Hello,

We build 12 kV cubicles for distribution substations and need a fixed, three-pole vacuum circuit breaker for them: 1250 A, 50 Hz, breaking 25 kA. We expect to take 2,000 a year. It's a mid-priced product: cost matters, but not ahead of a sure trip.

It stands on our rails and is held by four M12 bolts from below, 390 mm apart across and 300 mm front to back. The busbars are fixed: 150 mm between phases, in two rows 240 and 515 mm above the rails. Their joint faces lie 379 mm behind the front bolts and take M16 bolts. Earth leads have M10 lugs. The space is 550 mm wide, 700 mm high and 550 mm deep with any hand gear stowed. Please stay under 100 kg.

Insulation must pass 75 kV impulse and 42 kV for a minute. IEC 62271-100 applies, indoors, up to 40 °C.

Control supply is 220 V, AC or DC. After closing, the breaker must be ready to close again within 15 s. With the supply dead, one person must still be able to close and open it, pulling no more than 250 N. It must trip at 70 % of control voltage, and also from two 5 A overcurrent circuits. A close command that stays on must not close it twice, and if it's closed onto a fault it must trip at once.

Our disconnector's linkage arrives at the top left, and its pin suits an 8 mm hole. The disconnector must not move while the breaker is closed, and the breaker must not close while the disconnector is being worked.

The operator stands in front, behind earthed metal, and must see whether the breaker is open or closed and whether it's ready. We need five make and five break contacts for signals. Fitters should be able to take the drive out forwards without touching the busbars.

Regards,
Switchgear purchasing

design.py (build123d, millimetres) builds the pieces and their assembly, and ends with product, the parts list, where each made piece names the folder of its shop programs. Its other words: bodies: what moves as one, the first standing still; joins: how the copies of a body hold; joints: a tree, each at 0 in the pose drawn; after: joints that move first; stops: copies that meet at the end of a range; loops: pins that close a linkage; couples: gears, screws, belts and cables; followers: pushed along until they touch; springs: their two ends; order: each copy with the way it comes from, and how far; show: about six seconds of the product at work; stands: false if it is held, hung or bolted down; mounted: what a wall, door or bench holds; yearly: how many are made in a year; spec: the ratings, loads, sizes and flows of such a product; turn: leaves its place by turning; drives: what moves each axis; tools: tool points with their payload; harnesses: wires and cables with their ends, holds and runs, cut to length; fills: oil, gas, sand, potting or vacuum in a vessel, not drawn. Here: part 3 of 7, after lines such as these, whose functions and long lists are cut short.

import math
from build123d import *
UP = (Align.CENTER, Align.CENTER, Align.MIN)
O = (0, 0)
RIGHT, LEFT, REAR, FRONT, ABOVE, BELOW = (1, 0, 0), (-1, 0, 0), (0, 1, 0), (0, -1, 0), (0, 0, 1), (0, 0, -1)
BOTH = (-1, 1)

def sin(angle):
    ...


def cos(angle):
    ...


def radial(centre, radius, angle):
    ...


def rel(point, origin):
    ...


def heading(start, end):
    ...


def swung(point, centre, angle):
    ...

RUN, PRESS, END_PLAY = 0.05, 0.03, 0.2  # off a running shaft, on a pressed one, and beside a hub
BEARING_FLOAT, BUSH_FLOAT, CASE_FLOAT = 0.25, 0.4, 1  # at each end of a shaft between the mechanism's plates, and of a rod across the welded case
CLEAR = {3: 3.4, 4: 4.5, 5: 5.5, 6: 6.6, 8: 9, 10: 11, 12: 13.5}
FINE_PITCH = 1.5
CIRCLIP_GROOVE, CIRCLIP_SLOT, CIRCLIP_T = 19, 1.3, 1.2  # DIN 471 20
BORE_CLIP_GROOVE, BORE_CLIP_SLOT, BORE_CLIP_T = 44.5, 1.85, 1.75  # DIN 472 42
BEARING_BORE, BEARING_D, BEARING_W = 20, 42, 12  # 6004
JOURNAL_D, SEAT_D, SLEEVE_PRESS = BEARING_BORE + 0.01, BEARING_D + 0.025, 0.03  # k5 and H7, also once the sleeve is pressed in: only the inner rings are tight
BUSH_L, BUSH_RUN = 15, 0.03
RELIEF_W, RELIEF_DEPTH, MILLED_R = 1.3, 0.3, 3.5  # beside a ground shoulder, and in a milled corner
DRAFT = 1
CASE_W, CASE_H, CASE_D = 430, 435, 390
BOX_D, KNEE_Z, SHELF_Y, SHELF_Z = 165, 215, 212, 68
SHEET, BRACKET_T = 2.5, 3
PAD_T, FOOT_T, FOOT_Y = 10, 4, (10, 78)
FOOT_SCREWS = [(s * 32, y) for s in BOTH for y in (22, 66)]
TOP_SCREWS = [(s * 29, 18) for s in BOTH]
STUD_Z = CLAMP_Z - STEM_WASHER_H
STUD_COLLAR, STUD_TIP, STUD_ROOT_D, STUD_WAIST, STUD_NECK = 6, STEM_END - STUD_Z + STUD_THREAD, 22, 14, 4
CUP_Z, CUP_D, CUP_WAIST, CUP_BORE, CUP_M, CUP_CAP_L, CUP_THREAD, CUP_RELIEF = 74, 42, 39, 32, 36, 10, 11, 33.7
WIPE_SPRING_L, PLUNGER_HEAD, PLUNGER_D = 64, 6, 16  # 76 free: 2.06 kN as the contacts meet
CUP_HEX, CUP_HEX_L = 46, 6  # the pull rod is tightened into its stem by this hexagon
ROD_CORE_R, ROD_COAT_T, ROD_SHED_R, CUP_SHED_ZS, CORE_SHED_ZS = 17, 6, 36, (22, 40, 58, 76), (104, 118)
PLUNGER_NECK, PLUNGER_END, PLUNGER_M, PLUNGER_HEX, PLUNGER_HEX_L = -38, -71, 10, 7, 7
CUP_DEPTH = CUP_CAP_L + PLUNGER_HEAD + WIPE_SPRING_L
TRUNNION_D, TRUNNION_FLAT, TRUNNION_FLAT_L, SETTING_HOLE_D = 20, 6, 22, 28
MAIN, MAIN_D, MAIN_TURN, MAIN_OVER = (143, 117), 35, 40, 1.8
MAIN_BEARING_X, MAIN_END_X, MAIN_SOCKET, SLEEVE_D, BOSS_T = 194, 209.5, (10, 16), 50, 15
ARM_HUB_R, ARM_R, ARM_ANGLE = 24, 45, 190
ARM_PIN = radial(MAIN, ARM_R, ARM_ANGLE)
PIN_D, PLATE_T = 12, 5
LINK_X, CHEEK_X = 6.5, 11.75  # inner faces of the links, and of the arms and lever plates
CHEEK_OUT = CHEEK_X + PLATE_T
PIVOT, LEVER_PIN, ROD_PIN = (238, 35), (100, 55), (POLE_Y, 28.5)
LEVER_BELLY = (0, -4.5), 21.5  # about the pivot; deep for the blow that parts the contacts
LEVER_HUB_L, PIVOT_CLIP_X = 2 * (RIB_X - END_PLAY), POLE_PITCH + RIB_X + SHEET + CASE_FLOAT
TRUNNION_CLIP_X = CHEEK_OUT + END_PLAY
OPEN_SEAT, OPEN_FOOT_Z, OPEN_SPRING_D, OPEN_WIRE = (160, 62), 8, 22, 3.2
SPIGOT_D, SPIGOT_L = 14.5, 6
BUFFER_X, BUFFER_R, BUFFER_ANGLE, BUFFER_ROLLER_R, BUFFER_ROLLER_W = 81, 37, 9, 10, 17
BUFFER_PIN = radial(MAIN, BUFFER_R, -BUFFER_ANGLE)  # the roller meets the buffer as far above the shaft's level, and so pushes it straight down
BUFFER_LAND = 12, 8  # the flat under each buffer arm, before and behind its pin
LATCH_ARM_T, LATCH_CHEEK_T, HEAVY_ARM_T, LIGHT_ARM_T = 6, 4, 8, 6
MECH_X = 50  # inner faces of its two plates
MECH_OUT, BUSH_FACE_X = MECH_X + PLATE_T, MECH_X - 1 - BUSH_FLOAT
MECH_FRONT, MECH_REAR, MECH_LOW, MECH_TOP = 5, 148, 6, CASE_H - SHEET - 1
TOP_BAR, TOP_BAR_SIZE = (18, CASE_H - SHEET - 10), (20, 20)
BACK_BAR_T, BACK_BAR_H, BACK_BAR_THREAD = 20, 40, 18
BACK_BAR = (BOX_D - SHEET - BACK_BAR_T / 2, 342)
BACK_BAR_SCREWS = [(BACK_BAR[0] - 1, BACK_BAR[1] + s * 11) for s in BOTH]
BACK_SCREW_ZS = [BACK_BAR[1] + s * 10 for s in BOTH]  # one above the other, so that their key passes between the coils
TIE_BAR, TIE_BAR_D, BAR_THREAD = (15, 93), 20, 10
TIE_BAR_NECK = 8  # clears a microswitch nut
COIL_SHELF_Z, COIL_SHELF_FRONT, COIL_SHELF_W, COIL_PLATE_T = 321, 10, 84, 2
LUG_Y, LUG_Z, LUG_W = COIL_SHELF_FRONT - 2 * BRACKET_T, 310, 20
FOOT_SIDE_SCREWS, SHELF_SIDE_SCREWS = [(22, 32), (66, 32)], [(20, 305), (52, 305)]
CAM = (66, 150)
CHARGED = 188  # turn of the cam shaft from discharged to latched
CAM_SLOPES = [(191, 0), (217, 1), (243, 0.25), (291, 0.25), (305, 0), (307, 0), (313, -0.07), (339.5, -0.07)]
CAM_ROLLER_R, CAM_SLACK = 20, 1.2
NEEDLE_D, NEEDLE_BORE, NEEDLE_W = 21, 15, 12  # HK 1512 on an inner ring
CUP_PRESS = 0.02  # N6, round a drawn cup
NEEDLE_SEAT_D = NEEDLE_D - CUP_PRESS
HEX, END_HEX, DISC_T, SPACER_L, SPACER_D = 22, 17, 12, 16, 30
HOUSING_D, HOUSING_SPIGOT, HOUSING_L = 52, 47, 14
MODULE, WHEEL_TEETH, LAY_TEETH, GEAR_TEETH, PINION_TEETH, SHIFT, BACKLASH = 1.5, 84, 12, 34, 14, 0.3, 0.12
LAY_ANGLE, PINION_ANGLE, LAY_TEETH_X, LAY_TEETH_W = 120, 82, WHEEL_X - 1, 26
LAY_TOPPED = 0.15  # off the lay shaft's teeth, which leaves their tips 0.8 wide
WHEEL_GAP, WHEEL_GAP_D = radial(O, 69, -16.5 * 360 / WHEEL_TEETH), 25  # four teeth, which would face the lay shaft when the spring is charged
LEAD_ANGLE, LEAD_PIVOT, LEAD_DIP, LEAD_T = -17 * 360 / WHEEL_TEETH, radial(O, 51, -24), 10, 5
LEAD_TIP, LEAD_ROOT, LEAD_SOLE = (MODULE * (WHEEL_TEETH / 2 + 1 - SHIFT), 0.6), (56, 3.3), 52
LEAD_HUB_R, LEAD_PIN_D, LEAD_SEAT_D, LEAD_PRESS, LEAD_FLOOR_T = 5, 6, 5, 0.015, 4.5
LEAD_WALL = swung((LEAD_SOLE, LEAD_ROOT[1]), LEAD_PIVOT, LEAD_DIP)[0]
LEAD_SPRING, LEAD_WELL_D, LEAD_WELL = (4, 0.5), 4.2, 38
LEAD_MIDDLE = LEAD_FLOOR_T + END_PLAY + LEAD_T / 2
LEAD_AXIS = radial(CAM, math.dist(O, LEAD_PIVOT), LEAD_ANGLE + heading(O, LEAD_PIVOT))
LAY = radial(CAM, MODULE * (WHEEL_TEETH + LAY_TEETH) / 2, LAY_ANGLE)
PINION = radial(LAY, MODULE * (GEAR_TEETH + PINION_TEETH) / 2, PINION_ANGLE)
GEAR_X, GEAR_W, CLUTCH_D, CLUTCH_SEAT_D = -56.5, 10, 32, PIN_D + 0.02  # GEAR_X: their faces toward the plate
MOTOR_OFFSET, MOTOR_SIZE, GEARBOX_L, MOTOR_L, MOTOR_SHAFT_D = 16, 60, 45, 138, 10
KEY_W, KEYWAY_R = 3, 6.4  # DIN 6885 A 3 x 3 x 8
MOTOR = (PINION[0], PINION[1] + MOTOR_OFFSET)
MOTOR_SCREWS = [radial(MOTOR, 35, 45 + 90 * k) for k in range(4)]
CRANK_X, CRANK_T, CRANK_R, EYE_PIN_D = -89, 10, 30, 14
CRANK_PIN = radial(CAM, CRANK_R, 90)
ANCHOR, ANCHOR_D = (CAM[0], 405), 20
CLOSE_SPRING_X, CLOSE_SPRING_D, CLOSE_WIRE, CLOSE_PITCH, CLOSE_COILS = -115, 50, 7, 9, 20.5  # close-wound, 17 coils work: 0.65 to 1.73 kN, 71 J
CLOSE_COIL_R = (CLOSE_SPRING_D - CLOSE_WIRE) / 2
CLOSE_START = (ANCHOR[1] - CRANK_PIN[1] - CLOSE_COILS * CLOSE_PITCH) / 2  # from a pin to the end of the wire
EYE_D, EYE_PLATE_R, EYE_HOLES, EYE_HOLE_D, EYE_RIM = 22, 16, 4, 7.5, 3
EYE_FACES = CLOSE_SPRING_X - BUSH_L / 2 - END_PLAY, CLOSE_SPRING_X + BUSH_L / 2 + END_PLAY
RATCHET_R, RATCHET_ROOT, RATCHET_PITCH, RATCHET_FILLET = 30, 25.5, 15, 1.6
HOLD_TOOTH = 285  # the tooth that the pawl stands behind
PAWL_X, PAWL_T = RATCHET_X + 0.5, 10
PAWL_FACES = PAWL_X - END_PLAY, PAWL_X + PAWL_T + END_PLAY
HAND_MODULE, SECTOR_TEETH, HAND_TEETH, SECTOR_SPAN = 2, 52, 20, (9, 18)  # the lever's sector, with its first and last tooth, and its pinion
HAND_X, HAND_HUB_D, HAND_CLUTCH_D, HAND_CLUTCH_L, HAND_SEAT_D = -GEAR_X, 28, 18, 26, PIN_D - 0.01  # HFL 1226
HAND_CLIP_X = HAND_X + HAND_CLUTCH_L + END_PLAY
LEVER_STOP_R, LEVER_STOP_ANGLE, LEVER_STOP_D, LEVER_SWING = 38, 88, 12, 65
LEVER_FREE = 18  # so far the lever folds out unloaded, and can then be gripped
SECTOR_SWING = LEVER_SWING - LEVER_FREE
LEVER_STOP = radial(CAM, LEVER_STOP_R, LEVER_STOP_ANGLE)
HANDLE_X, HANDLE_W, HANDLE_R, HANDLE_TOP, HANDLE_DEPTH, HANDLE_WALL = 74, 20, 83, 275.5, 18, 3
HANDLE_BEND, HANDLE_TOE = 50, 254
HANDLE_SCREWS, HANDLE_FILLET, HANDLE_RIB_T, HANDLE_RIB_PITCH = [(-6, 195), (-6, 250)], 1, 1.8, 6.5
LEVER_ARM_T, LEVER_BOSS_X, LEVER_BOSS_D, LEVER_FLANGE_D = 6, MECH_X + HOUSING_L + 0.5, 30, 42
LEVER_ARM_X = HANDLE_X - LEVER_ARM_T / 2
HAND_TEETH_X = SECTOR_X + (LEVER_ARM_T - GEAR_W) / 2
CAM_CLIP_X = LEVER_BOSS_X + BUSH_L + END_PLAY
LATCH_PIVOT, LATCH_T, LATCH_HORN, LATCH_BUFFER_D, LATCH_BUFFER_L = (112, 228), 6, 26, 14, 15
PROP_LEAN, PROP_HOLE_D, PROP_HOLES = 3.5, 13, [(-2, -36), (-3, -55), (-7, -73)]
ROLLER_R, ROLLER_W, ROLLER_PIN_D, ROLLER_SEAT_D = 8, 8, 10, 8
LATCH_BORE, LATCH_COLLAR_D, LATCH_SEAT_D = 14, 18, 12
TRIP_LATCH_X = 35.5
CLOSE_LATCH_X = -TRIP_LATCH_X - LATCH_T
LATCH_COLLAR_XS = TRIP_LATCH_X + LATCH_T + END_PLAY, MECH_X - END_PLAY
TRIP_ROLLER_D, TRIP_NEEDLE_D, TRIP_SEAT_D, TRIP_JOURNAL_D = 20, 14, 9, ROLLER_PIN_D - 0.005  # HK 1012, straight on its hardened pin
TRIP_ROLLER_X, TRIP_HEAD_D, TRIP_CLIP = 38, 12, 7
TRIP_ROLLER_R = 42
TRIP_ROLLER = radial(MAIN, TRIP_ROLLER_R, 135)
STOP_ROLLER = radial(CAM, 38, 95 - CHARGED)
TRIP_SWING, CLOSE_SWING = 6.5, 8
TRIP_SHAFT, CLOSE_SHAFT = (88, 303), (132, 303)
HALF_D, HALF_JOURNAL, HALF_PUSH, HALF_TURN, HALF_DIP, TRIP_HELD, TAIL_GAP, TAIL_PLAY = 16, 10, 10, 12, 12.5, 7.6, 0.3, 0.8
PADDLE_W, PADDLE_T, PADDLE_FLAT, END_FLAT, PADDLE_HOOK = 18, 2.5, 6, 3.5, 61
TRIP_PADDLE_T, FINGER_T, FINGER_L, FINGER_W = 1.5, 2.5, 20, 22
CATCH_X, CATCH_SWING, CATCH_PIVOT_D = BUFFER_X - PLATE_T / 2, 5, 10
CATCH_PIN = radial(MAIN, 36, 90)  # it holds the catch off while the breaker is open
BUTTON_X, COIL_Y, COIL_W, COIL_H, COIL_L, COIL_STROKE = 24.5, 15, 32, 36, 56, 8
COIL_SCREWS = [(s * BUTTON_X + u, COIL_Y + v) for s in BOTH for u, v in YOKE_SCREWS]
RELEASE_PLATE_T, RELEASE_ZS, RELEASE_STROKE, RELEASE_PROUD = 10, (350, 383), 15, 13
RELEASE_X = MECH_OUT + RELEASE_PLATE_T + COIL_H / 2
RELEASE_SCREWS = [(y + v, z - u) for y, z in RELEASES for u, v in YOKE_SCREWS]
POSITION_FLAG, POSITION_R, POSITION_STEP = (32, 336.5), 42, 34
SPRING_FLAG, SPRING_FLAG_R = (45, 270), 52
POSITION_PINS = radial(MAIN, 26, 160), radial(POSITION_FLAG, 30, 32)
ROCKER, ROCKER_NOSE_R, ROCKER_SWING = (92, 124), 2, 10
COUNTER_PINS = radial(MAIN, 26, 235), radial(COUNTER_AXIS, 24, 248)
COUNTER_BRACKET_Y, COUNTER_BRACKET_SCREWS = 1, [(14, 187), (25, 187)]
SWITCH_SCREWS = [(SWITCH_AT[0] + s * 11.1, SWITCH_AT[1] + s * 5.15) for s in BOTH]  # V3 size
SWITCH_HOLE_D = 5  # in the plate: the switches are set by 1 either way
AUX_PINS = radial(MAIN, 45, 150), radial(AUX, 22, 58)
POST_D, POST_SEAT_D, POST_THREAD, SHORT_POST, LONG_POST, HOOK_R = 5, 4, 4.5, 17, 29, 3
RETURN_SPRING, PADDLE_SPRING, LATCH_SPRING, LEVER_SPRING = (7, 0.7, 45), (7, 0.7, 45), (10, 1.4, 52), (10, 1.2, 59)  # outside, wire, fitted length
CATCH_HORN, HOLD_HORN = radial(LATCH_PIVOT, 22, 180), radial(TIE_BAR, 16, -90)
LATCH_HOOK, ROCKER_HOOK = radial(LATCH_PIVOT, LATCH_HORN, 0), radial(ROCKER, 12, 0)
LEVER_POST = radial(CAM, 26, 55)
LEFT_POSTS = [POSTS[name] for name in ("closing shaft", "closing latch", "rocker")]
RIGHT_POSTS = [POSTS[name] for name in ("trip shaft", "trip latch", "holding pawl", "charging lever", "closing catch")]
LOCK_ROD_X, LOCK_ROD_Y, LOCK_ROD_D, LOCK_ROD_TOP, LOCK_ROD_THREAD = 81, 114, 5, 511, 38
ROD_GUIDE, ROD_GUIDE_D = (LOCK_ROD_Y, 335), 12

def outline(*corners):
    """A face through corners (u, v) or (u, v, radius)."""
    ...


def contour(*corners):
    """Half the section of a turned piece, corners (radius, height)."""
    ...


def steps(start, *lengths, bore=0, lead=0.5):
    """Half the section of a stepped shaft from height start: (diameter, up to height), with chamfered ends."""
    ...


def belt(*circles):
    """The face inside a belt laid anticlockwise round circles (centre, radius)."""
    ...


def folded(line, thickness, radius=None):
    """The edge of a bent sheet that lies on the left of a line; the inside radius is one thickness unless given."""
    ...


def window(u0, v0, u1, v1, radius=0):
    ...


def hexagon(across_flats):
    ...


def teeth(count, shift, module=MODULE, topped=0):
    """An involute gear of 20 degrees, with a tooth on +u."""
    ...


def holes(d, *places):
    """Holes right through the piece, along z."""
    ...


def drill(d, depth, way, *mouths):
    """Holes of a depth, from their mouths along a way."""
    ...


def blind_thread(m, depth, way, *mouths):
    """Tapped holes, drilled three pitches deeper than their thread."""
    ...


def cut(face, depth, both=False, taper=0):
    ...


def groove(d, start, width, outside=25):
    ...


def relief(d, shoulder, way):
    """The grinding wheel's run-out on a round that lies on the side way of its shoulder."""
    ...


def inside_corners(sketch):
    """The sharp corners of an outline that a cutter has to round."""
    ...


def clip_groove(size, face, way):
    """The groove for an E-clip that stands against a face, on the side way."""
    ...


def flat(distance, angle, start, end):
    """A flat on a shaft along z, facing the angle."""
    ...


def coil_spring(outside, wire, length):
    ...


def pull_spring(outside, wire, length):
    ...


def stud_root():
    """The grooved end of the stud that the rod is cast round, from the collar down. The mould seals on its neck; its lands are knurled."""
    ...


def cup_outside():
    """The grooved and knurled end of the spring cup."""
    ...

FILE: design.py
def make_pull_rod():
    """From the mouth of its spring cup. Its sheds stand low, well clear of the live link."""
    def sheds(root, heights):
        return [corner for z in heights for corner in ((root, z - 3.5, 2), (ROD_SHED_R, z - 2, 1.5), (ROD_SHED_R, z + 2, 1.5), (root, z + 3.5, 2))]

    top, hem, coat = STUD_Z - STUD_COLLAR - STUD_NECK - CUP_Z, CUP_HEX_L + 2, CUP_D / 2 + ROD_COAT_T
    with BuildPart() as rod:
        revolve(contour((CUP_D / 2, hem), (coat, hem, 2), *sheds(coat, CUP_SHED_ZS), (coat, CUP_DEPTH + 12, 8), (ROD_CORE_R, CUP_DEPTH + 14, 2), *sheds(ROD_CORE_R, CORE_SHED_ZS),
                        (ROD_CORE_R, top, 1.5), (0, top), *cup_outside()[::-1]))
        revolve(Pos(0, 0, STUD_Z - CUP_Z) * contour((0, -STUD_COLLAR), *stud_root()), mode=Mode.SUBTRACT)
    return rod.part


def make_cup_cap():
    with BuildPart() as cap:
        revolve(steps(-3, (CUP_D, 0), (CUP_M, CUP_CAP_L), bore=PLUNGER_D, lead=1))
        groove(CUP_RELIEF, 0, 2 * FINE_PITCH, CUP_D)
        drill(4, 5, ABOVE, *((s * 14, 0, -3) for s in BOTH))  # for a pin spanner
    return cap.part


def make_wipe_plunger():
    """Its head stands on z = 0. Gap and wipe are set by the hexagon at its lower end, through the floor."""
    with BuildPart() as plunger:
        revolve(steps(PLUNGER_END, (PLUNGER_M, PLUNGER_NECK), (PLUNGER_D - RUN, 0), (CUP_BORE - 0.1, PLUNGER_HEAD), (PLUNGER_D, 40)))
        extrude(Pos(0, 0, PLUNGER_END) * hexagon(PLUNGER_HEX), -PLUNGER_HEX_L)
    return plunger.part


def make_rod_trunnion():
    """A barrel nut that rocks in both plates of its lever, between two circlips; the flat toward -y seats the lock nut."""
    end = TRUNNION_CLIP_X + 3.5
    with BuildPart() as trunnion:
        revolve(steps(-end, (TRUNNION_D - RUN, end)))
        for s in BOTH:
            groove(CIRCLIP_GROOVE, s * TRUNNION_CLIP_X, s * CIRCLIP_SLOT)
        flat(TRUNNION_FLAT, -90, -TRUNNION_FLAT_L / 2, TRUNNION_FLAT_L / 2)
        drill(PLUNGER_M, TRUNNION_D, REAR, (0, -TRUNNION_FLAT, 0))
    return trunnion.part


# ================================================================ main shaft, links and pole levers
def make_main_shaft():
    shoulder = MAIN_BEARING_X - 3
    with BuildPart() as shaft:
        revolve(steps(-MAIN_END_X, (JOURNAL_D, -MAIN_BEARING_X), (26, -shoulder), (MAIN_D, shoulder), (26, MAIN_BEARING_X), (JOURNAL_D, MAIN_END_X)))
        for s in BOTH:
            relief(JOURNAL_D, s * MAIN_BEARING_X, s)
            groove(CIRCLIP_GROOVE, s * (MAIN_BEARING_X + BEARING_W), s * CIRCLIP_SLOT)
            blind_thread(*MAIN_SOCKET, (0, 0, -s), (0, 0, s * MAIN_END_X))  # for a cubicle's interlock crank
    return shaft.part


def shaft_arm(thickness, tip_r, hole, *pins):
    """An arm about the main shaft, with a hole at each pin."""
    with BuildPart() as arm:
        for pin in pins:
            extrude(belt((O, ARM_HUB_R), (rel(pin, MAIN), tip_r)), thickness)
        holes(MAIN_D + 0.1, O)
        holes(hole, *(rel(pin, MAIN) for pin in pins))
    return arm.part


def make_pole_arm():
    return shaft_arm(PLATE_T, 13, PIN_D, ARM_PIN)


def make_latch_arm():
    return shaft_arm(LATCH_ARM_T, TRIP_ROLLER_D / 2, TRIP_SEAT_D, TRIP_ROLLER)


def make_latch_cheek():
    """It carries the other end of the trip roller's pin"""
    return shaft_arm(LATCH_CHEEK_T, TRIP_HEAD_D / 2 + 5, TRIP_HEAD_D, TRIP_ROLLER)


def make_signal_arm():
    return shaft_arm(LIGHT_ARM_T, 6, 4, POSITION_PINS[0], COUNTER_PINS[0])


def make_auxiliary_arm():
    return shaft_arm(LIGHT_ARM_T, 7, 4, AUX_PINS[0])


def make_buffer_arm():
    """One on each side of the buffer's roller; their flats come to rest on the stand."""
    buffer_pin, catch_pin = rel(BUFFER_PIN, MAIN), rel(CATCH_PIN, MAIN)
    with BuildPart() as arm:
        extrude(belt((O, ARM_HUB_R), (catch_pin, BUFFER_ROLLER_R)), HEAVY_ARM_T)
        extrude(belt(((0, 7), ARM_HUB_R - 7), (buffer_pin, BUFFER_ROLLER_R)), HEAVY_ARM_T)
        extrude(Pos(buffer_pin) * window(-BUFFER_LAND[0], -BUFFER_ROLLER_R, BUFFER_LAND[1], 0, 2), HEAVY_ARM_T)
        holes(MAIN_D + 0.1, O)
        holes(PIN_D, buffer_pin, catch_pin)
    return arm.part


def sleeve_blank(bore):
    """Its flange seats on z = 0."""
    with BuildPart() as sleeve:
        revolve(steps(MAIN_BEARING_X - CASE_W / 2 - 3, (SLEEVE_D + SLEEVE_PRESS, 0), (SLEEVE_D + 4, 1.5), bore=bore))
    return sleeve.part


def make_bearing_sleeve():
    """Its bearing lies between a shoulder and a circlip, and alone locates the main shaft"""
    seat = MAIN_BEARING_X - CASE_W / 2
    with BuildPart() as sleeve:
        add(sleeve_blank(37))
        drill(SEAT_D, 30, ABOVE, (0, 0, seat))
        drill(BORE_CLIP_GROOVE, BORE_CLIP_SLOT, ABOVE, (0, 0, seat + BEARING_W))
    return sleeve.part


def make_floating_sleeve():
    """Bored right through: its bearing finds its own place, in a case that is welded up to 3 too wide or too narrow"""
    return sleeve_blank(SEAT_D)


def make_toggle_link():
    end = (math.dist(ARM_PIN, LEVER_PIN), 0)
    with BuildPart() as link:
        extrude(belt((O, 12), (end, 12)), PLATE_T)
        holes(PIN_D, O, end)
    return link.part


def make_link_pin():
    with BuildPart() as pin:
        revolve(steps(-CHEEK_OUT - 3.5, (PIN_D - RUN, CHEEK_OUT), (16, CHEEK_OUT + 2.5)))
        clip_groove(9, -CHEEK_OUT - END_PLAY, -1)
    return pin.part


def roller(outside, bore, width):
    with BuildPart() as ring:
        revolve(steps(-width / 2, (outside, width / 2), bore=bore, lead=0.4))
    return ring.part


def make_link_spacer():
    return roller(18, PIN_D, 2 * (LINK_X - END_PLAY))


def make_cam_roller():
    return roller(2 * CAM_ROLLER_R, NEEDLE_SEAT_D, 2 * (LINK_X - END_PLAY))


def make_buffer_roller():
    return roller(2 * BUFFER_ROLLER_R, PIN_D + 2, BUFFER_ROLLER_W)


def make_lever_plate():
    front, rod, ear = rel(LEVER_PIN, PIVOT), rel(ROD_PIN, PIVOT), rel(radial(OPEN_SEAT, 1, 90), PIVOT)
    with BuildPart() as plate:
        extrude(belt((front, 12), LEVER_BELLY, (ear, 13)), PLATE_T)
        extrude(belt(LEVER_BELLY, (rod, 16)), PLATE_T)
        holes(PIN_D, front)
        holes(TRUNNION_D, rod)
        holes(22.1, O)
    return plate.part


def make_lever_hub():
    return roller(22, PIN_D + 2, LEVER_HUB_L)


def make_spring_bridge():
    with BuildPart() as bridge:
        Box(2 * CHEEK_X, 2 * CHEEK_X, 8, align=UP)
        revolve(steps(-SPIGOT_L, (SPIGOT_D, 2), lead=1))
    return bridge.part


def make_pivot_rod():
    with BuildPart() as rod:
        revolve(steps(-PIVOT_CLIP_X - 4, (PIN_D - RUN, PIVOT_CLIP_X + 4), lead=1))
        for s in BOTH:
            clip_groove(9, s * PIVOT_CLIP_X, s)
    return rod.part


def make_opening_spring():
    return coil_spring(OPEN_SPRING_D, OPEN_WIRE, OPEN_SEAT[1] - OPEN_FOOT_Z)

# ================================================================ mechanism frame
def mechanism_plate(lower_rear, bores):
    lug_y, (lug_low, lug_top) = BOX_D - SHEET - 1, (BACK_BAR[1] + s * BACK_BAR_H / 2 for s in BOTH)
    lug = [(MECH_REAR, lug_low - 25, 10), (lug_y, lug_low, 5), (lug_y, lug_top, 3), (MECH_REAR - 10, lug_top, 5)]
    with BuildPart() as plate:
        extrude(outline((MECH_FRONT, MECH_LOW, 3), *lower_rear, (MECH_REAR, 160, 5), *lug, (95, MECH_TOP, 10), (MECH_FRONT, MECH_TOP, 3)), PLATE_T)
        holes(HOUSING_SPIGOT, CAM)
        holes(ANCHOR_D, ANCHOR)
        holes(PIN_D + 2, LAY)
        holes(HALF_JOURNAL + 2, TRIP_SHAFT, CLOSE_SHAFT)
        holes(LATCH_SEAT_D, LATCH_PIVOT)
        holes(CLEAR[6], TOP_BAR, TIE_BAR, *FOOT_SIDE_SCREWS, *SHELF_SIDE_SCREWS)
        holes(CLEAR[8], *BACK_BAR_SCREWS)
        for d, places in bores:
            holes(d, *places)
    return plate.part


def make_left_mechanism_plate():
    return mechanism_plate([(112, MECH_LOW, 3), (112, 140, 10)], [
        (14, [PINION]), (CLEAR[4], MOTOR_SCREWS), (6, [CLOSE_STOP, POSITION_FLAG, SPRING_FLAG, ROCKER]), (SWITCH_HOLE_D, SWITCH_SCREWS), (4, COUNTER_BRACKET_SCREWS),
        (POST_SEAT_D, LEFT_POSTS)])


def stop_slot(centre, start, swing):
    """A slot about the cam shaft, whose ends stop the sector's pin at an angle and a swing further."""
    play = 0.3
    slack = math.degrees(play / LEVER_STOP_R)
    with BuildSketch() as slot:
        SlotArc(Edge.make_three_point_arc(*(radial(centre, LEVER_STOP_R, start + a) for a in (slack, swing / 2, swing - slack))), LEVER_STOP_D + 2 * play)
    return slot.sketch


def make_right_mechanism_plate():
    with BuildPart() as plate:
        add(mechanism_plate([(88, MECH_LOW, 3), (88, 118, 5)], [
            (6, TRIP_STOPS), (8, [ROD_GUIDE]), (CLEAR[4], RELEASE_SCREWS),
            (POST_SEAT_D, RIGHT_POSTS)]))
        cut(belt((MOTOR, MOTOR_SIZE / 2 + 1), ((-MOTOR_SIZE, MOTOR[1]), MOTOR_SIZE / 2 + 1)), PLATE_T)
        cut(stop_slot(CAM, LEVER_STOP_ANGLE, SECTOR_SWING), PLATE_T)
    return plate.part


def make_bearing_housing():
    with BuildPart() as housing:
        revolve(steps(0, (HOUSING_SPIGOT - RUN, PLATE_T), (HOUSING_D, HOUSING_L), bore=36))
        drill(SEAT_D, BEARING_W + BEARING_FLOAT, ABOVE, (0, 0, 0))
    return housing.part


def make_top_bar():
    with BuildPart() as bar:
        Box(2 * MECH_X, *TOP_BAR_SIZE)
        holes(8, *((x, y - TOP_BAR[0]) for x, y in TOP_SCREWS))
        for s in BOTH:
            blind_thread(6, BAR_THREAD, (-s, 0, 0), (s * MECH_X, 0, 0))
    return bar.part


def make_back_bar():
    """It leads the thrust of cam and trip latch into the plane of the case's back wall, and so to the main shaft's bearings"""
    with BuildPart() as bar:
        Box(2 * MECH_X, BACK_BAR_T, BACK_BAR_H)
        drill(CLEAR[10], BACK_BAR_T, FRONT, *((0, BACK_BAR_T / 2, z - BACK_BAR[1]) for z in BACK_SCREW_ZS))
        for s in BOTH:
            blind_thread(8, BACK_BAR_THREAD, (-s, 0, 0), *((s * MECH_X, *rel(place, BACK_BAR)) for place in BACK_BAR_SCREWS))
    return bar.part


def make_tie_bar():
    """The holding pawl swings on its stepped end, between the shoulder and a collar."""
    with BuildPart() as bar:
        revolve(steps(-MECH_X, (PIN_D - RUN, TIE_BAR_NECK - MECH_X), (TIE_BAR_D, PAWL_FACES[0]), (PIN_D - RUN, MECH_X)))
        for s in BOTH:
            blind_thread(6, BAR_THREAD, (0, 0, -s), (0, 0, s * MECH_X))
    return bar.part


def make_pawl_collar():
    return roller(TIE_BAR_D, PIN_D, MECH_X - PAWL_FACES[1])


def make_mechanism_foot():
    low = SHEET + PAD_T
    with BuildPart() as foot:
        extrude(Plane.XZ.offset(-FOOT_Y[1]) * folded([(-MECH_X, low + 28), (-MECH_X, low), (MECH_X, low), (MECH_X, low + 28)], FOOT_T), FOOT_Y[1] - FOOT_Y[0])
        holes(CLEAR[8], *FOOT_SCREWS)
        drill(CLEAR[6], 2 * MECH_X, RIGHT, *((-MECH_X, *place) for place in FOOT_SIDE_SCREWS))
    return foot.part


def front_lug(front, top, thickness):
    """A lug folded down from the front edge of the coil shelf, or of the plate on it."""
    half, low = LUG_W / 2, LUG_Z - LUG_W / 2 - COIL_SHELF_Z
    with BuildPart() as lug:
        extrude(Plane.YZ * folded([(COIL_SHELF_FRONT + 1, top), (front, top), (front, low)], thickness), half, both=True)
        fillet(lug.edges().filter_by(Axis.Y).group_by(Axis.Z)[0], half - 1)
    return lug.part


def make_coil_shelf():
    half, flange_end, rear, drop = COIL_SHELF_W / 2, 62, 140, 24
    reach = ((COIL_SHELF_Z - TRIP_SHAFT[1]) * sin(HALF_TURN) - PADDLE_FLAT) / cos(HALF_TURN)
    with BuildPart() as shelf:
        extrude(Plane.XZ.offset(-flange_end) * folded([(MECH_X, -drop), (MECH_X, 0), (-MECH_X, 0), (-MECH_X, -drop)], BRACKET_T), flange_end - COIL_SHELF_FRONT)
        extrude(outline((-half, flange_end), (half, flange_end), (half, rear, 4), (-half, rear, 4)), -BRACKET_T)
        add(front_lug(LUG_Y, 0, BRACKET_T))
        for s, (y, _), thick in zip(BOTH, (CLOSE_SHAFT, TRIP_SHAFT), (PADDLE_T, TRIP_PADDLE_T)):  # each window's edges stop its paddle
            cut(window(s * BUTTON_X - PADDLE_W / 2 - 1, y - PADDLE_FLAT - thick, s * BUTTON_X + PADDLE_W / 2 + 1, y + reach), -BRACKET_T)
        holes(PAN_HEADS[4][0] + 0.6, *COIL_SCREWS)  # the coil screws' heads locate the coil plate
        drill(CLEAR[6], BRACKET_T, REAR, (0, LUG_Y, LUG_Z - COIL_SHELF_Z))
        drill(CLEAR[6], 2 * MECH_X, RIGHT, *((-MECH_X, y, z - COIL_SHELF_Z) for y, z in SHELF_SIDE_SCREWS))
    return shelf.part


def make_coil_plate():
    """It carries both coils, and comes out with them after one screw."""
    with BuildPart() as plate:
        extrude(window(-COIL_SHELF_W / 2, COIL_SHELF_FRONT, COIL_SHELF_W / 2, COIL_Y + COIL_L, 3), COIL_PLATE_T)
        add(front_lug(LUG_Y - COIL_PLATE_T, COIL_PLATE_T, COIL_PLATE_T))
        holes(CLEAR[4], *COIL_SCREWS)
        drill(CLEAR[6], COIL_PLATE_T, FRONT, (0, LUG_Y, LUG_Z - COIL_SHELF_Z))
    return plate.part


def make_release_plate():
    """A spacer that keeps the releases' flux out of the steel plate; their screws earth them."""
    with BuildPart() as plate:
        extrude(outline((8, 295, 4), (66, 295, 4), (66, 385, 4), (46, 405, 4), (8, 405, 4)), RELEASE_PLATE_T)
        holes(CLEAR[4], *RELEASE_SCREWS)
        holes(13, *SHELF_SIDE_SCREWS)
    return plate.part


def spring_post(length):
    with BuildPart() as post:
        revolve(steps(-POST_THREAD, (POST_SEAT_D, 0), (POST_D, length + 2), (POST_D + 2, length + 4), lead=0.3))
        cut(Pos(0, 0, length + 3) * window(-POST_D, -0.5, POST_D, 0.5), 1)
    return post.part


def make_short_post():
    return spring_post(SHORT_POST)


def make_long_post():
    return spring_post(LONG_POST)


def make_return_spring():
    return pull_spring(*RETURN_SPRING)


def make_paddle_spring():
    return pull_spring(*PADDLE_SPRING)


def make_latch_spring():
    return pull_spring(*LATCH_SPRING)


def make_lever_spring():
    return pull_spring(*LEVER_SPRING)


# ================================================================ charging drive
def make_cam_shaft():
    hex_end = CRANK_X + CRANK_T + DISC_T
    with BuildPart() as shaft:
        revolve(steps(hex_end, (JOURNAL_D, MECH_X + BEARING_W), (BEARING_BORE - RUN, CAM_CLIP_X + 3.5), lead=0.15))
        extrude(hexagon(HEX - RUN), MECH_X, both=True)
        extrude(Pos(0, 0, CRANK_X) * hexagon(END_HEX - RUN), hex_end - CRANK_X)
        for s in BOTH:
            relief(JOURNAL_D, s * MECH_X, s)
        groove(CIRCLIP_GROOVE, CAM_CLIP_X, CIRCLIP_SLOT)
        drill(5, 30, RIGHT, (-15, 0, CRANK_X + CRANK_T / 2))
    return shaft.part


def make_cam_spacer():
    with BuildPart() as spacer:
        revolve(steps(0, (SPACER_D - 0.1, SPACER_L - RUN), bore=25.5, lead=1.5))
    return spacer.part


def main_turn(cam):
    """The main shaft's turn at a turn of the cam shaft; the slope changes evenly from each of its values to the next."""
    turn = -CAM_SLACK
    for (start, slope), (end, next_slope) in zip(CAM_SLOPES, CAM_SLOPES[1:]):
        run = min(max(cam, start), end) - start
        turn += run * (slope + (next_slope - slope) * run / (end - start) / 2)
    return turn


def cam_point(cam):
    """Where the roller touches the cam at that turn, on the cam."""
    before, here, after = (swung(rel(swung(ARM_PIN, MAIN, main_turn(cam + d)), CAM), O, -cam - d) for d in (-0.01, 0, 0.01))
    return radial(here, CAM_ROLLER_R, heading(before, after) - 90)


def make_closing_cam():
    turns = [turn for turn, _ in CAM_SLOPES]
    knots = [*(a + (b - a) * k / 6 for a, b in zip(turns, turns[1:]) for k in range(0, 6, 1 if b - a > 20 else 3)), turns[-1] - 0.1]
    flank = [cam_point(turn) for turn in knots]
    tip, base, toward_roller = flank[-1], math.dist(O, flank[0]), heading(CAM, ARM_PIN)
    foot = radial(O, base, toward_roller)
    with BuildPart() as cam:
        with BuildSketch() as profile:
            with BuildLine():
                for k in range(0, len(flank) - 1, 2):
                    ThreePointArc(*flank[k:k + 3])
                TangentArc(foot, tip, tangent=radial(O, 1, toward_roller + 90))
                ThreePointArc(foot, radial(O, base, 220), flank[0])
            make_face()
            fillet(profile.vertices().sort_by_distance((*tip, 0))[0], 2)
            add(hexagon(HEX), mode=Mode.SUBTRACT)
        extrude(amount=DISC_T)
    return cam.part


def lead_pocket():
    """The lead pawl's room in the wheel. The rim above its back and the wall under its sole are its stops."""
    corner, front, rear, out = 4.5, 9, -6.6, LEAD_TIP[0] + 5
    u, v, r = *LEAD_PIVOT, LEAD_HUB_R + 0.5
    return Rot(0, 0, LEAD_ANGLE) * outline((out, front, corner), (LEAD_WALL, front, corner), (LEAD_WALL, -2.5), (u - r, v + 3, r), (u - r, v - r, r), (u + 4.5, v - r, corner),
                                           (LEAD_ROOT[0], -13, corner), (LEAD_ROOT[0], rear), (out, rear, corner))


def make_charging_wheel():
    """Left solid: it is the flywheel that slows the closing stroke. Just past dead centre its gap comes to the lay shaft,
    so that motor and lever run free and only the spring bears on the closing latch"""
    with BuildPart() as wheel:
        extrude(teeth(WHEEL_TEETH, -SHIFT), DISC_T)
        holes(WHEEL_GAP_D, WHEEL_GAP)
        cut(Pos(0, 0, LEAD_FLOOR_T) * lead_pocket(), DISC_T)
        drill(LEAD_WELL_D, LEAD_SOLE - LEAD_WELL, (*radial(O, 1, LEAD_ANGLE), 0), (*radial(O, LEAD_WELL, LEAD_ANGLE), LEAD_MIDDLE))
        holes(LEAD_SEAT_D, rel(LEAD_AXIS, CAM))
        cut(hexagon(HEX), DISC_T)
        holes(ROLLER_SEAT_D, rel(STOP_ROLLER, CAM))
    return wheel.part


def make_lead_pawl():
    """A sprung tooth, about its pivot. It ducks when the lay shaft runs on, or when it meets a tooth's tip; a load on its front flank holds it up.
    So at each closing it brings the lay shaft into step before the wheel's own teeth arrive"""
    (tip, land), (root, half) = LEAD_TIP, LEAD_ROOT
    with BuildPart() as pawl:
        with BuildSketch() as side:
            with Locations(rel(O, LEAD_PIVOT)):
                add(belt((LEAD_PIVOT, LEAD_HUB_R), ((root - 2, -10), 2), ((root - 2, -half), 2)))
                add(outline((tip, -land), (tip, land), (root, half), (LEAD_SOLE, half), (LEAD_SOLE, -10), (root, -half)))
            fillet(inside_corners(side), 2.2)
        extrude(amount=LEAD_T)
        holes(LEAD_PIN_D, O)
    return pawl.part


def make_lead_pawl_pin():
    return roller_pin(LEAD_SEAT_D, LEAD_FLOOR_T, LEAD_PIN_D - RUN, LEAD_T, 9, LEAD_PRESS)


def make_lead_pawl_spring():
    return coil_spring(*LEAD_SPRING, LEAD_SOLE - LEAD_WELL)


def make_ratchet():
    """It has teeth for the charging half of the turn only, so that the pawl can't hold an unfinished closing stroke."""
    faces = range(HOLD_TOOTH - 180, HOLD_TOOTH + 1, RATCHET_PITCH)
    corners = [radial(O, r, a) for a in faces for r in (RATCHET_ROOT, RATCHET_R)] + [radial(O, RATCHET_ROOT, HOLD_TOOTH + RATCHET_PITCH)]
    with BuildPart() as ratchet:
        with BuildSketch() as rim:
            with BuildLine():
                Polyline(*corners)
                RadiusArc(corners[-1], corners[0], -RATCHET_ROOT)
            make_face()
            fillet(inside_corners(rim), RATCHET_FILLET)
            add(hexagon(HEX), mode=Mode.SUBTRACT)
        extrude(amount=DISC_T)
    return ratchet.part


def make_holding_pawl():
    """About its pivot; the nose stands just behind a tooth's face."""
    def near(out, back):
        return rel(radial(radial(CAM, out, HOLD_TOOTH), back, HOLD_TOOTH - 90), TIE_BAR)

    horn = rel(HOLD_HORN, TIE_BAR)
    with BuildPart() as pawl:
        with BuildSketch() as side:
            add(belt((O, 10), (horn, HOOK_R)))
            add(outline((*near(RATCHET_ROOT + 0.2, 0.4), RATCHET_FILLET), (*near(RATCHET_R + 2, 0.4), 1), (*near(RATCHET_R + 8, 9), 4),
                        radial(O, 9, HOLD_TOOTH), radial(O, -5.5, HOLD_TOOTH), (*near(RATCHET_R - 0.3, 8.6), MILLED_R)))
            fillet(inside_corners(side), MILLED_R)
        extrude(amount=PAWL_T)
        holes(PIN_D, O)
        holes(2, horn)
    return pawl.part


def make_lever_stop_pin():
    with BuildPart() as pin:
        revolve(steps(MECH_X, (LEVER_STOP_D, LEVER_ARM_X + LEVER_ARM_T)))
    return pin.part


def make_lever_sector():
    """It rides on the lever's boss, and turns the lay shaft through a one-way clutch: twelve strokes of at most 0.18 kN charge the spring"""
    wedge = outline(O, *(radial(O, HANDLE_R, (tooth + s / 2) * 360 / SECTOR_TEETH) for tooth, s in zip(SECTOR_SPAN, BOTH)))
    with BuildPart() as sector:
        with BuildSketch():
            Circle(LEVER_FLANGE_D / 2 + 6)
            add(teeth(SECTOR_TEETH, SHIFT, HAND_MODULE) & wedge)
        extrude(amount=LEVER_ARM_T)
        holes(LEVER_FLANGE_D + END_PLAY, O)
        holes(LEVER_STOP_D, rel(LEVER_STOP, CAM))
    return sector.part


def make_lever_arm():
    """The sector's pin lies in its slot: a fingertip folds it out against its own spring, and only then does it take the sector along."""
    front, top = HANDLE_WALL + HANDLE_FILLET - HANDLE_R, HANDLE_TOP - CAM[1] - 12
    post, start = rel(LEVER_POST, CAM), LEVER_STOP_ANGLE - LEVER_FREE
    with BuildPart() as arm:
        with BuildSketch():
            add(belt((O, 24), *((radial(O, LEVER_STOP_R, angle), 11.5) for angle in (start, LEVER_STOP_ANGLE))))
            add(outline((0, -21), (0, 30), (front + 15, 45, 20), (front + 15, top, 4), (front, top, 4), (front, 0, 10)))
        extrude(amount=LEVER_ARM_T)
        holes(LEVER_BOSS_D + 0.1, O)
        cut(stop_slot(O, start, LEVER_FREE), LEVER_ARM_T)
        holes(POST_SEAT_D, post)
        holes(4, *(rel(place, CAM) for place in HANDLE_SCREWS))
    return arm.part


def make_lever_boss():
    """Its flange locates the arm, carries the sector, and runs on the bearing housing's face."""
    with BuildPart() as boss:
        revolve(steps(0, (LEVER_FLANGE_D, LEVER_ARM_X - LEVER_BOSS_X), (LEVER_BOSS_D, BUSH_L), bore=BEARING_BORE + 3, lead=0.4))
    return boss.part


def along_handle(section, top):
    """A section run down from the handle's top, round the cam shaft and on to its toe."""
    with BuildPart() as run:
        extrude(section, top, dir=REAR)
        revolve(section, Axis.Z, HANDLE_BEND)
        extrude(Rot(0, 0, HANDLE_BEND) * section, 45, dir=radial(O, 1, HANDLE_BEND - 90))
        cut(Rot(0, 0, HANDLE_TOE) * window(0, 0, 2 * HANDLE_R, HANDLE_R), HANDLE_W, both=True)
    return run.part


def make_lever_handle(screws=HANDLE_SCREWS):
    """A channel about the cam shaft; its curved apron keeps the slot shut as it swings."""
    top, half = HANDLE_TOP - CAM[1], HANDLE_W / 2
    lean = HANDLE_DEPTH * sin(DRAFT)
    channel = Plane.XZ * outline((-HANDLE_R, -half + lean, 2.5), (HANDLE_DEPTH - HANDLE_R, -half), (HANDLE_DEPTH - HANDLE_R, HANDLE_WALL - half - lean), (HANDLE_WALL - HANDLE_R, HANDLE_WALL - half, HANDLE_FILLET),
                                 (HANDLE_WALL - HANDLE_R, half - HANDLE_WALL, HANDLE_FILLET), (HANDLE_DEPTH - HANDLE_R, half - HANDLE_WALL + lean), (HANDLE_DEPTH - HANDLE_R, half), (-HANDLE_R, half - lean, 2.5))
    with BuildPart() as handle:
        add(along_handle(channel, top))
        extrude(outline((1 - HANDLE_R, top - HANDLE_WALL - lean), (HANDLE_DEPTH - HANDLE_R, top - HANDLE_WALL), (HANDLE_DEPTH - HANDLE_R, top), (1 - HANDLE_R, top)), half - 2, both=True)
        cut(outline((-HANDLE_R, top - lean), (HANDLE_DEPTH - HANDLE_R, top), (-HANDLE_R - 1, top + 1)), half, both=True)
        for v in (z - CAM[1] + s * HANDLE_RIB_PITCH / 2 for _, z in HANDLE_SCREWS for s in BOTH):  # two ribs under each screw's head seat the arm
            rib = [(1 - HANDLE_R, HANDLE_RIB_T / 2), (HANDLE_DEPTH - HANDLE_R - 2, (HANDLE_RIB_T - lean) / 2)]
            extrude(Pos(0, v, -LEVER_ARM_T / 2) * outline(*rib, *((u, -w) for u, w in rib[::-1])), LEVER_ARM_T / 2 + HANDLE_WALL / 2 - half)
        for place in screws:
            with Locations((*rel(place, CAM), -half)):
                Cylinder(CLEAR[4] / 2, HANDLE_WALL + 1, align=UP, mode=Mode.SUBTRACT)
                Cone(4.5, 2, 2.5, align=UP, mode=Mode.SUBTRACT)
    return handle.part


def lay_shaft_core():
    with BuildPart() as shaft:
        revolve(steps(GEAR_X - GEAR_W - 3.5, (CLUTCH_SEAT_D, GEAR_X), (PIN_D - BUSH_RUN, -BUSH_FACE_X), (14, BUSH_FACE_X), (PIN_D - BUSH_RUN, HAND_X), (HAND_SEAT_D, HAND_CLIP_X + 3.5)))
        clip_groove(9, GEAR_X - GEAR_W - END_PLAY, -1)
        clip_groove(9, HAND_CLIP_X, 1)
    return shaft.part


def make_lay_shaft():
    with BuildPart() as shaft:
        add(lay_shaft_core())
        extrude(Pos(0, 0, LAY_TEETH_X) * teeth(LAY_TEETH, SHIFT, topped=LAY_TOPPED), LAY_TEETH_W)
    return shaft.part


def make_lay_gear():
    with BuildPart() as gear:
        extrude(teeth(GEAR_TEETH, -SHIFT), -GEAR_W)
        holes(CLUTCH_D - PRESS, O)
    return gear.part


def hand_pinion_hub():
    return Pos(0, 0, HAND_X + HAND_CLUTCH_L / 2) * roller(HAND_HUB_D, HAND_CLUTCH_D - CUP_PRESS, HAND_CLUTCH_L)


def make_hand_pinion():
    with BuildPart() as pinion:
        extrude(Pos(0, 0, HAND_TEETH_X) * teeth(HAND_TEETH, -SHIFT, HAND_MODULE), GEAR_W)
        drill(HAND_HUB_D - 2, GEAR_W, ABOVE, (0, 0, HAND_TEETH_X))
        add(hand_pinion_hub())
    return pinion.part


def make_motor_pinion():
    with BuildPart() as pinion:
        extrude(teeth(PINION_TEETH, SHIFT), -GEAR_W)
        holes(MOTOR_SHAFT_D, O)
        cut(window(0, -KEY_W / 2, KEYWAY_R, KEY_W / 2), -GEAR_W)
    return pinion.part


def make_crank():
    pin = rel(CRANK_PIN, CAM)
    with BuildPart() as crank:
        extrude(belt((O, 15), (pin, 12)), CRANK_T)
        cut(hexagon(END_HEX), CRANK_T)
        holes(EYE_PIN_D, pin)
        drill(5, 32, RIGHT, (-16, 0, CRANK_T / 2))
    return crank.part


def make_crank_pin():
    with BuildPart() as pin:
        revolve(steps(EYE_FACES[0] - 6, (EYE_PIN_D - RUN, EYE_FACES[1]), (20, CRANK_X), (EYE_PIN_D, CRANK_X + CRANK_T)))
        clip_groove(9, EYE_FACES[0], -1)
    return pin.part


def make_spring_anchor():
    with BuildPart() as anchor:
        revolve(steps(EYE_FACES[0] - 6, (EYE_PIN_D - RUN, EYE_FACES[1]), (ANCHOR_D - RUN, MECH_OUT + 4)))
        clip_groove(9, EYE_FACES[0], -1)
        for s in BOTH:
            groove(CIRCLIP_GROOVE, s * (MECH_OUT + END_PLAY), s * CIRCLIP_SLOT)
    return anchor.part


def make_spring_eye():
    return roller(EYE_D, EYE_PIN_D + 2, BUSH_L)


def make_spring_plate():
    """About its pin. The spring's end coils are screwed through its holes; its edge steps back for the first coil that works."""
    wires = [((-1)**k * CLOSE_COIL_R, CLOSE_START + (k + 0.5) * CLOSE_PITCH / 2) for k in range(EYE_HOLES)]
    half, past = CLOSE_COIL_R + EYE_HOLE_D / 2 + EYE_RIM, CLOSE_PITCH - EYE_HOLE_D / 2
    (_, foot), _, (_, low), (_, high) = wires
    with BuildPart() as plate:
        with BuildSketch():
            Circle(EYE_PLATE_R)
            add(outline(radial(O, EYE_PLATE_R, -40), (half, foot - CLOSE_PITCH, 8), (half, low + past, 2), (CLOSE_PITCH, low + past, 5), (-CLOSE_PITCH, high + past, 5),
                        (-half, high + past, 2), (-half, foot - CLOSE_PITCH, 8), radial(O, EYE_PLATE_R, 220)))
        extrude(amount=PLATE_T)
        holes(EYE_D + 0.1, O)
        holes(EYE_HOLE_D, *wires)
    return plate.part


def make_closing_spring():
    """Stretched as it hangs when discharged; the wire starts on +x."""
    path = Helix(CLOSE_PITCH, CLOSE_COILS * CLOSE_PITCH, CLOSE_COIL_R)
    with BuildPart() as spring:
        with BuildSketch(Plane(path @ 0, z_dir=path % 0)):
            Circle(CLOSE_WIRE / 2)
        sweep(path=path, is_frenet=True)
    return spring.part


# ================================================================ latches and half-shafts
def latch_tail(half_shaft, wide):
    """The corners of a tail about its pivot: up the edge that faces the half-shaft, over the round tip, and down the heel."""
    way, reach = heading(LATCH_PIVOT, half_shaft), math.dist(LATCH_PIVOT, half_shaft) - TAIL_GAP
    edge = way + math.degrees((HALF_D / 2 + TAIL_PLAY) / reach)
    heel = edge + math.degrees(wide / reach)
    return [radial(O, 11.5, edge - 90), radial(O, reach - 10, edge), *(radial(O, reach, a) for a in (edge, (edge + heel) / 2, heel)), radial(O, 11.5, heel + 90)]


def latch_stop(root, end, side, swing=0):
    """The place of the buffer that a tail's edge meets after a swing."""
    way = heading(root, end)
    place = radial(radial(root, 48, way), LATCH_BUFFER_D / 2, way + side * 90)
    return radial(LATCH_PIVOT, math.dist(O, place), heading(O, place) + swing)


TRIP_TAIL, CLOSE_TAIL = latch_tail(TRIP_SHAFT, 11), latch_tail(CLOSE_SHAFT, 13)
CLOSE_STOP = latch_stop(CLOSE_TAIL[-1], CLOSE_TAIL[-2], 1)
TRIP_STOPS = latch_stop(TRIP_TAIL[-1], TRIP_TAIL[-2], 1), latch_stop(*TRIP_TAIL[:2], -1, -TRIP_SWING - 1)


def latch(nose, tail, lightening=()):
    """A latch about its pivot, as it rests on its buffer. Under load its tail bears on the half-shaft's edge, with a bite of 1."""
    horn = rel(LATCH_HOOK, LATCH_PIVOT)
    with BuildPart() as piece:
        with BuildSketch() as side:
            with BuildLine():
                ThreePointArc(*tail[2:5])
                Polyline(*tail[4:], *tail[:3])
            make_face()
            add([belt((O, 12), (radial(horn, -9, 0), HOOK_R + 1)), belt((O, HOOK_R + 1), (horn, HOOK_R + 1))])
            add(nose)
            fillet(inside_corners(side), MILLED_R)
        extrude(amount=LATCH_T)
        for place in lightening:
            holes(PROP_HOLE_D, place)
        holes(LATCH_BORE, O)
        holes(4, horn)
    return piece.part


def make_trip_latch():
    """A prop on the main shaft's roller. Its face is an arc about a point beside the pivot, so that the load throws it off evenly when the half-shaft lets go.
    It is kept light, for it and the half-shaft must both fall in while the cam holds the roller down."""
    def thrown(point):
        return swung(rel(point, LATCH_PIVOT), O, TRIP_SWING)

    centre = rel(swung(TRIP_ROLLER, MAIN, MAIN_TURN), LATCH_PIVOT)
    normal = heading(centre, O) + PROP_LEAN
    reach, roller_r = math.dist(centre, O) * cos(PROP_LEAN), TRIP_ROLLER_D / 2
    heel = radial(centre, 8, normal + 90)
    with BuildSketch() as prop:
        add(outline(heel, radial(centre, 12, normal - 90), (11, -60, 10), (11, 0), (-12, 0)))
        with Locations(radial(centre, reach, normal)):
            Circle(reach - roller_r, mode=Mode.INTERSECT)
        fillet(prop.vertices().sort_by_distance((*heel, 0))[0], 3)
        with Locations(thrown(MAIN)):  # the flank that rides on the roller while the breaker is open
            Circle(TRIP_ROLLER_R + roller_r, mode=Mode.SUBTRACT)
    return latch(prop.sketch, TRIP_TAIL, PROP_HOLES)


def make_closing_latch():
    """A hook over the wheel's stop roller, which lifts it when the half-shaft lets go."""
    def near(radius, angle):
        return rel(radial(CAM, radius, angle), LATCH_PIVOT)

    normal = 175
    touch = radial(rel(swung(STOP_ROLLER, CAM, CHARGED), LATCH_PIVOT), ROLLER_R, normal)
    hook = outline((*radial(touch, 2.5, normal + 90), 0.8), (*radial(touch, 9, normal - 90), MILLED_R), near(50, 90), radial(O, 11.5, -60), radial(O, 11.5, 115), (*near(57, 107), 8), (*near(45, 120), 2))
    return latch(hook, CLOSE_TAIL)

def make_latch_pivot():
    """It has no groove between the plates: each latch lies between its middle and a collar."""
    middle, shoulder = TRIP_LATCH_X - END_PLAY, LATCH_COLLAR_XS[1]
    journal, seat = LATCH_BORE - RUN, LATCH_SEAT_D - 0.02
    with BuildPart() as shaft:
        revolve(steps(-MECH_OUT, (seat, -shoulder), (journal, -middle), (LATCH_COLLAR_D, middle), (journal, shoulder), (seat, MECH_OUT), (CATCH_PIVOT_D - 2 * RUN, CATCH_X + PLATE_T + 3.5)))
        clip_groove(9, CATCH_X - END_PLAY, -1)
        clip_groove(9, CATCH_X + PLATE_T + END_PLAY, 1)
    return shaft.part


def make_latch_collar():
    return roller(LATCH_COLLAR_D, LATCH_BORE, LATCH_COLLAR_XS[1] - LATCH_COLLAR_XS[0])


def make_latch_roller():
    return roller(2 * ROLLER_R, ROLLER_PIN_D, ROLLER_W)


def make_trip_roller():
    return roller(TRIP_ROLLER_D, TRIP_NEEDLE_D - CUP_PRESS, NEEDLE_W)


def roller_pin(seat_d, seat_l, journal_d, width, head_d, press=PRESS):
    journal = width + 2 * END_PLAY
    with BuildPart() as pin:
        revolve(steps(-seat_l, (seat_d + press, 0), (journal_d, journal), (head_d, journal + 2)))
        relief(journal_d, journal, -1)
    return pin.part


def make_roller_pin():
    return roller_pin(ROLLER_SEAT_D, HEAVY_ARM_T, ROLLER_PIN_D - RUN, ROLLER_W, 13)


def make_trip_roller_pin():
    """Pressed into latch arm and latch cheek; its shoulder and a clip keep it there."""
    journal = NEEDLE_W + 2 * END_PLAY
    with BuildPart() as pin:
        revolve(steps(-LATCH_ARM_T - 3, (TRIP_SEAT_D - 0.5, -LATCH_ARM_T), (TRIP_SEAT_D + PRESS, 0), (TRIP_JOURNAL_D, journal), (TRIP_HEAD_D + PRESS, journal + LATCH_CHEEK_T)))
        relief(TRIP_JOURNAL_D, journal, -1)
        clip_groove(TRIP_CLIP, -LATCH_ARM_T, -1)
    return pin.part


def half_shaft_flats(place, latch_x, paddle_x, end_x, end_w, end_angle):
    """The notch that the latch's tail passes, and the seats of two paddles: distance from the axis, angle, start and end."""
    return [(0, heading(place, LATCH_PIVOT) + HALF_DIP, latch_x - 1, latch_x + LATCH_T + 1),
            (PADDLE_FLAT, 180, paddle_x - PADDLE_W / 2 - 0.1, paddle_x + PADDLE_W / 2 + 0.1),
            (END_FLAT, end_angle, end_x - end_w / 2 - 0.1, end_x + end_w / 2 + 0.1)]


TRIP_FLATS = half_shaft_flats(TRIP_SHAFT, TRIP_LATCH_X, BUTTON_X, RELEASE_X, PADDLE_W, 180)
CLOSE_FLATS = half_shaft_flats(CLOSE_SHAFT, CLOSE_LATCH_X, -BUTTON_X, LOCK_ROD_X, FINGER_W, 90)


def half_shaft_blank(seat_end):
    with BuildPart() as blank:
        revolve(steps(-MECH_OUT - 2, (HALF_JOURNAL - BUSH_RUN, -BUSH_FACE_X), (HALF_D, BUSH_FACE_X), (HALF_JOURNAL - BUSH_RUN, round(seat_end) + 3)))
    return blank.part


def half_shaft(notch, *seats):
    """As it stands when it locks."""
    with BuildPart() as shaft:
        add(half_shaft_blank(seats[-1][-1]))
        flat(*notch)
        for distance, angle, start, end in seats:
            flat(distance, angle, start, end)
            drill(4, HALF_D, (*radial(O, -1, angle), 0), (*radial(O, HALF_D / 2, angle), (start + end) / 2))
    return shaft.part


def make_trip_half_shaft():
    return half_shaft(*TRIP_FLATS)


def make_closing_half_shaft():
    return half_shaft(*CLOSE_FLATS)


def make_paddle():
    with BuildPart() as paddle:
        extrude(window(-PADDLE_HOOK - 4, -PADDLE_W / 2, 7, PADDLE_W / 2, 2), PADDLE_T)
        holes(CLEAR[4], O)
        holes(2.5, (-PADDLE_HOOK, 0))
    return paddle.part


def light_paddle(length):
    """Thin and tapered, so that the trip half-shaft resets quickly"""
    side = [(7, PADDLE_W / 2, 2), (-8, PADDLE_W / 2, 4), (-21, 5, 10), (-length, 3.2, 2)]
    with BuildPart() as paddle:
        extrude(outline(*side, *((u, -v, radius) for u, v, radius in side[::-1])), TRIP_PADDLE_T)
        holes(CLEAR[4], O)
    return paddle.part


def make_trip_paddle():
    with BuildPart() as paddle:
        add(light_paddle(PADDLE_HOOK + 4))
        holes(2.5, (-PADDLE_HOOK, 0))
    return paddle.part


def make_release_paddle():
    return light_paddle(RELEASE_ZS[1] - TRIP_SHAFT[1] + 5)
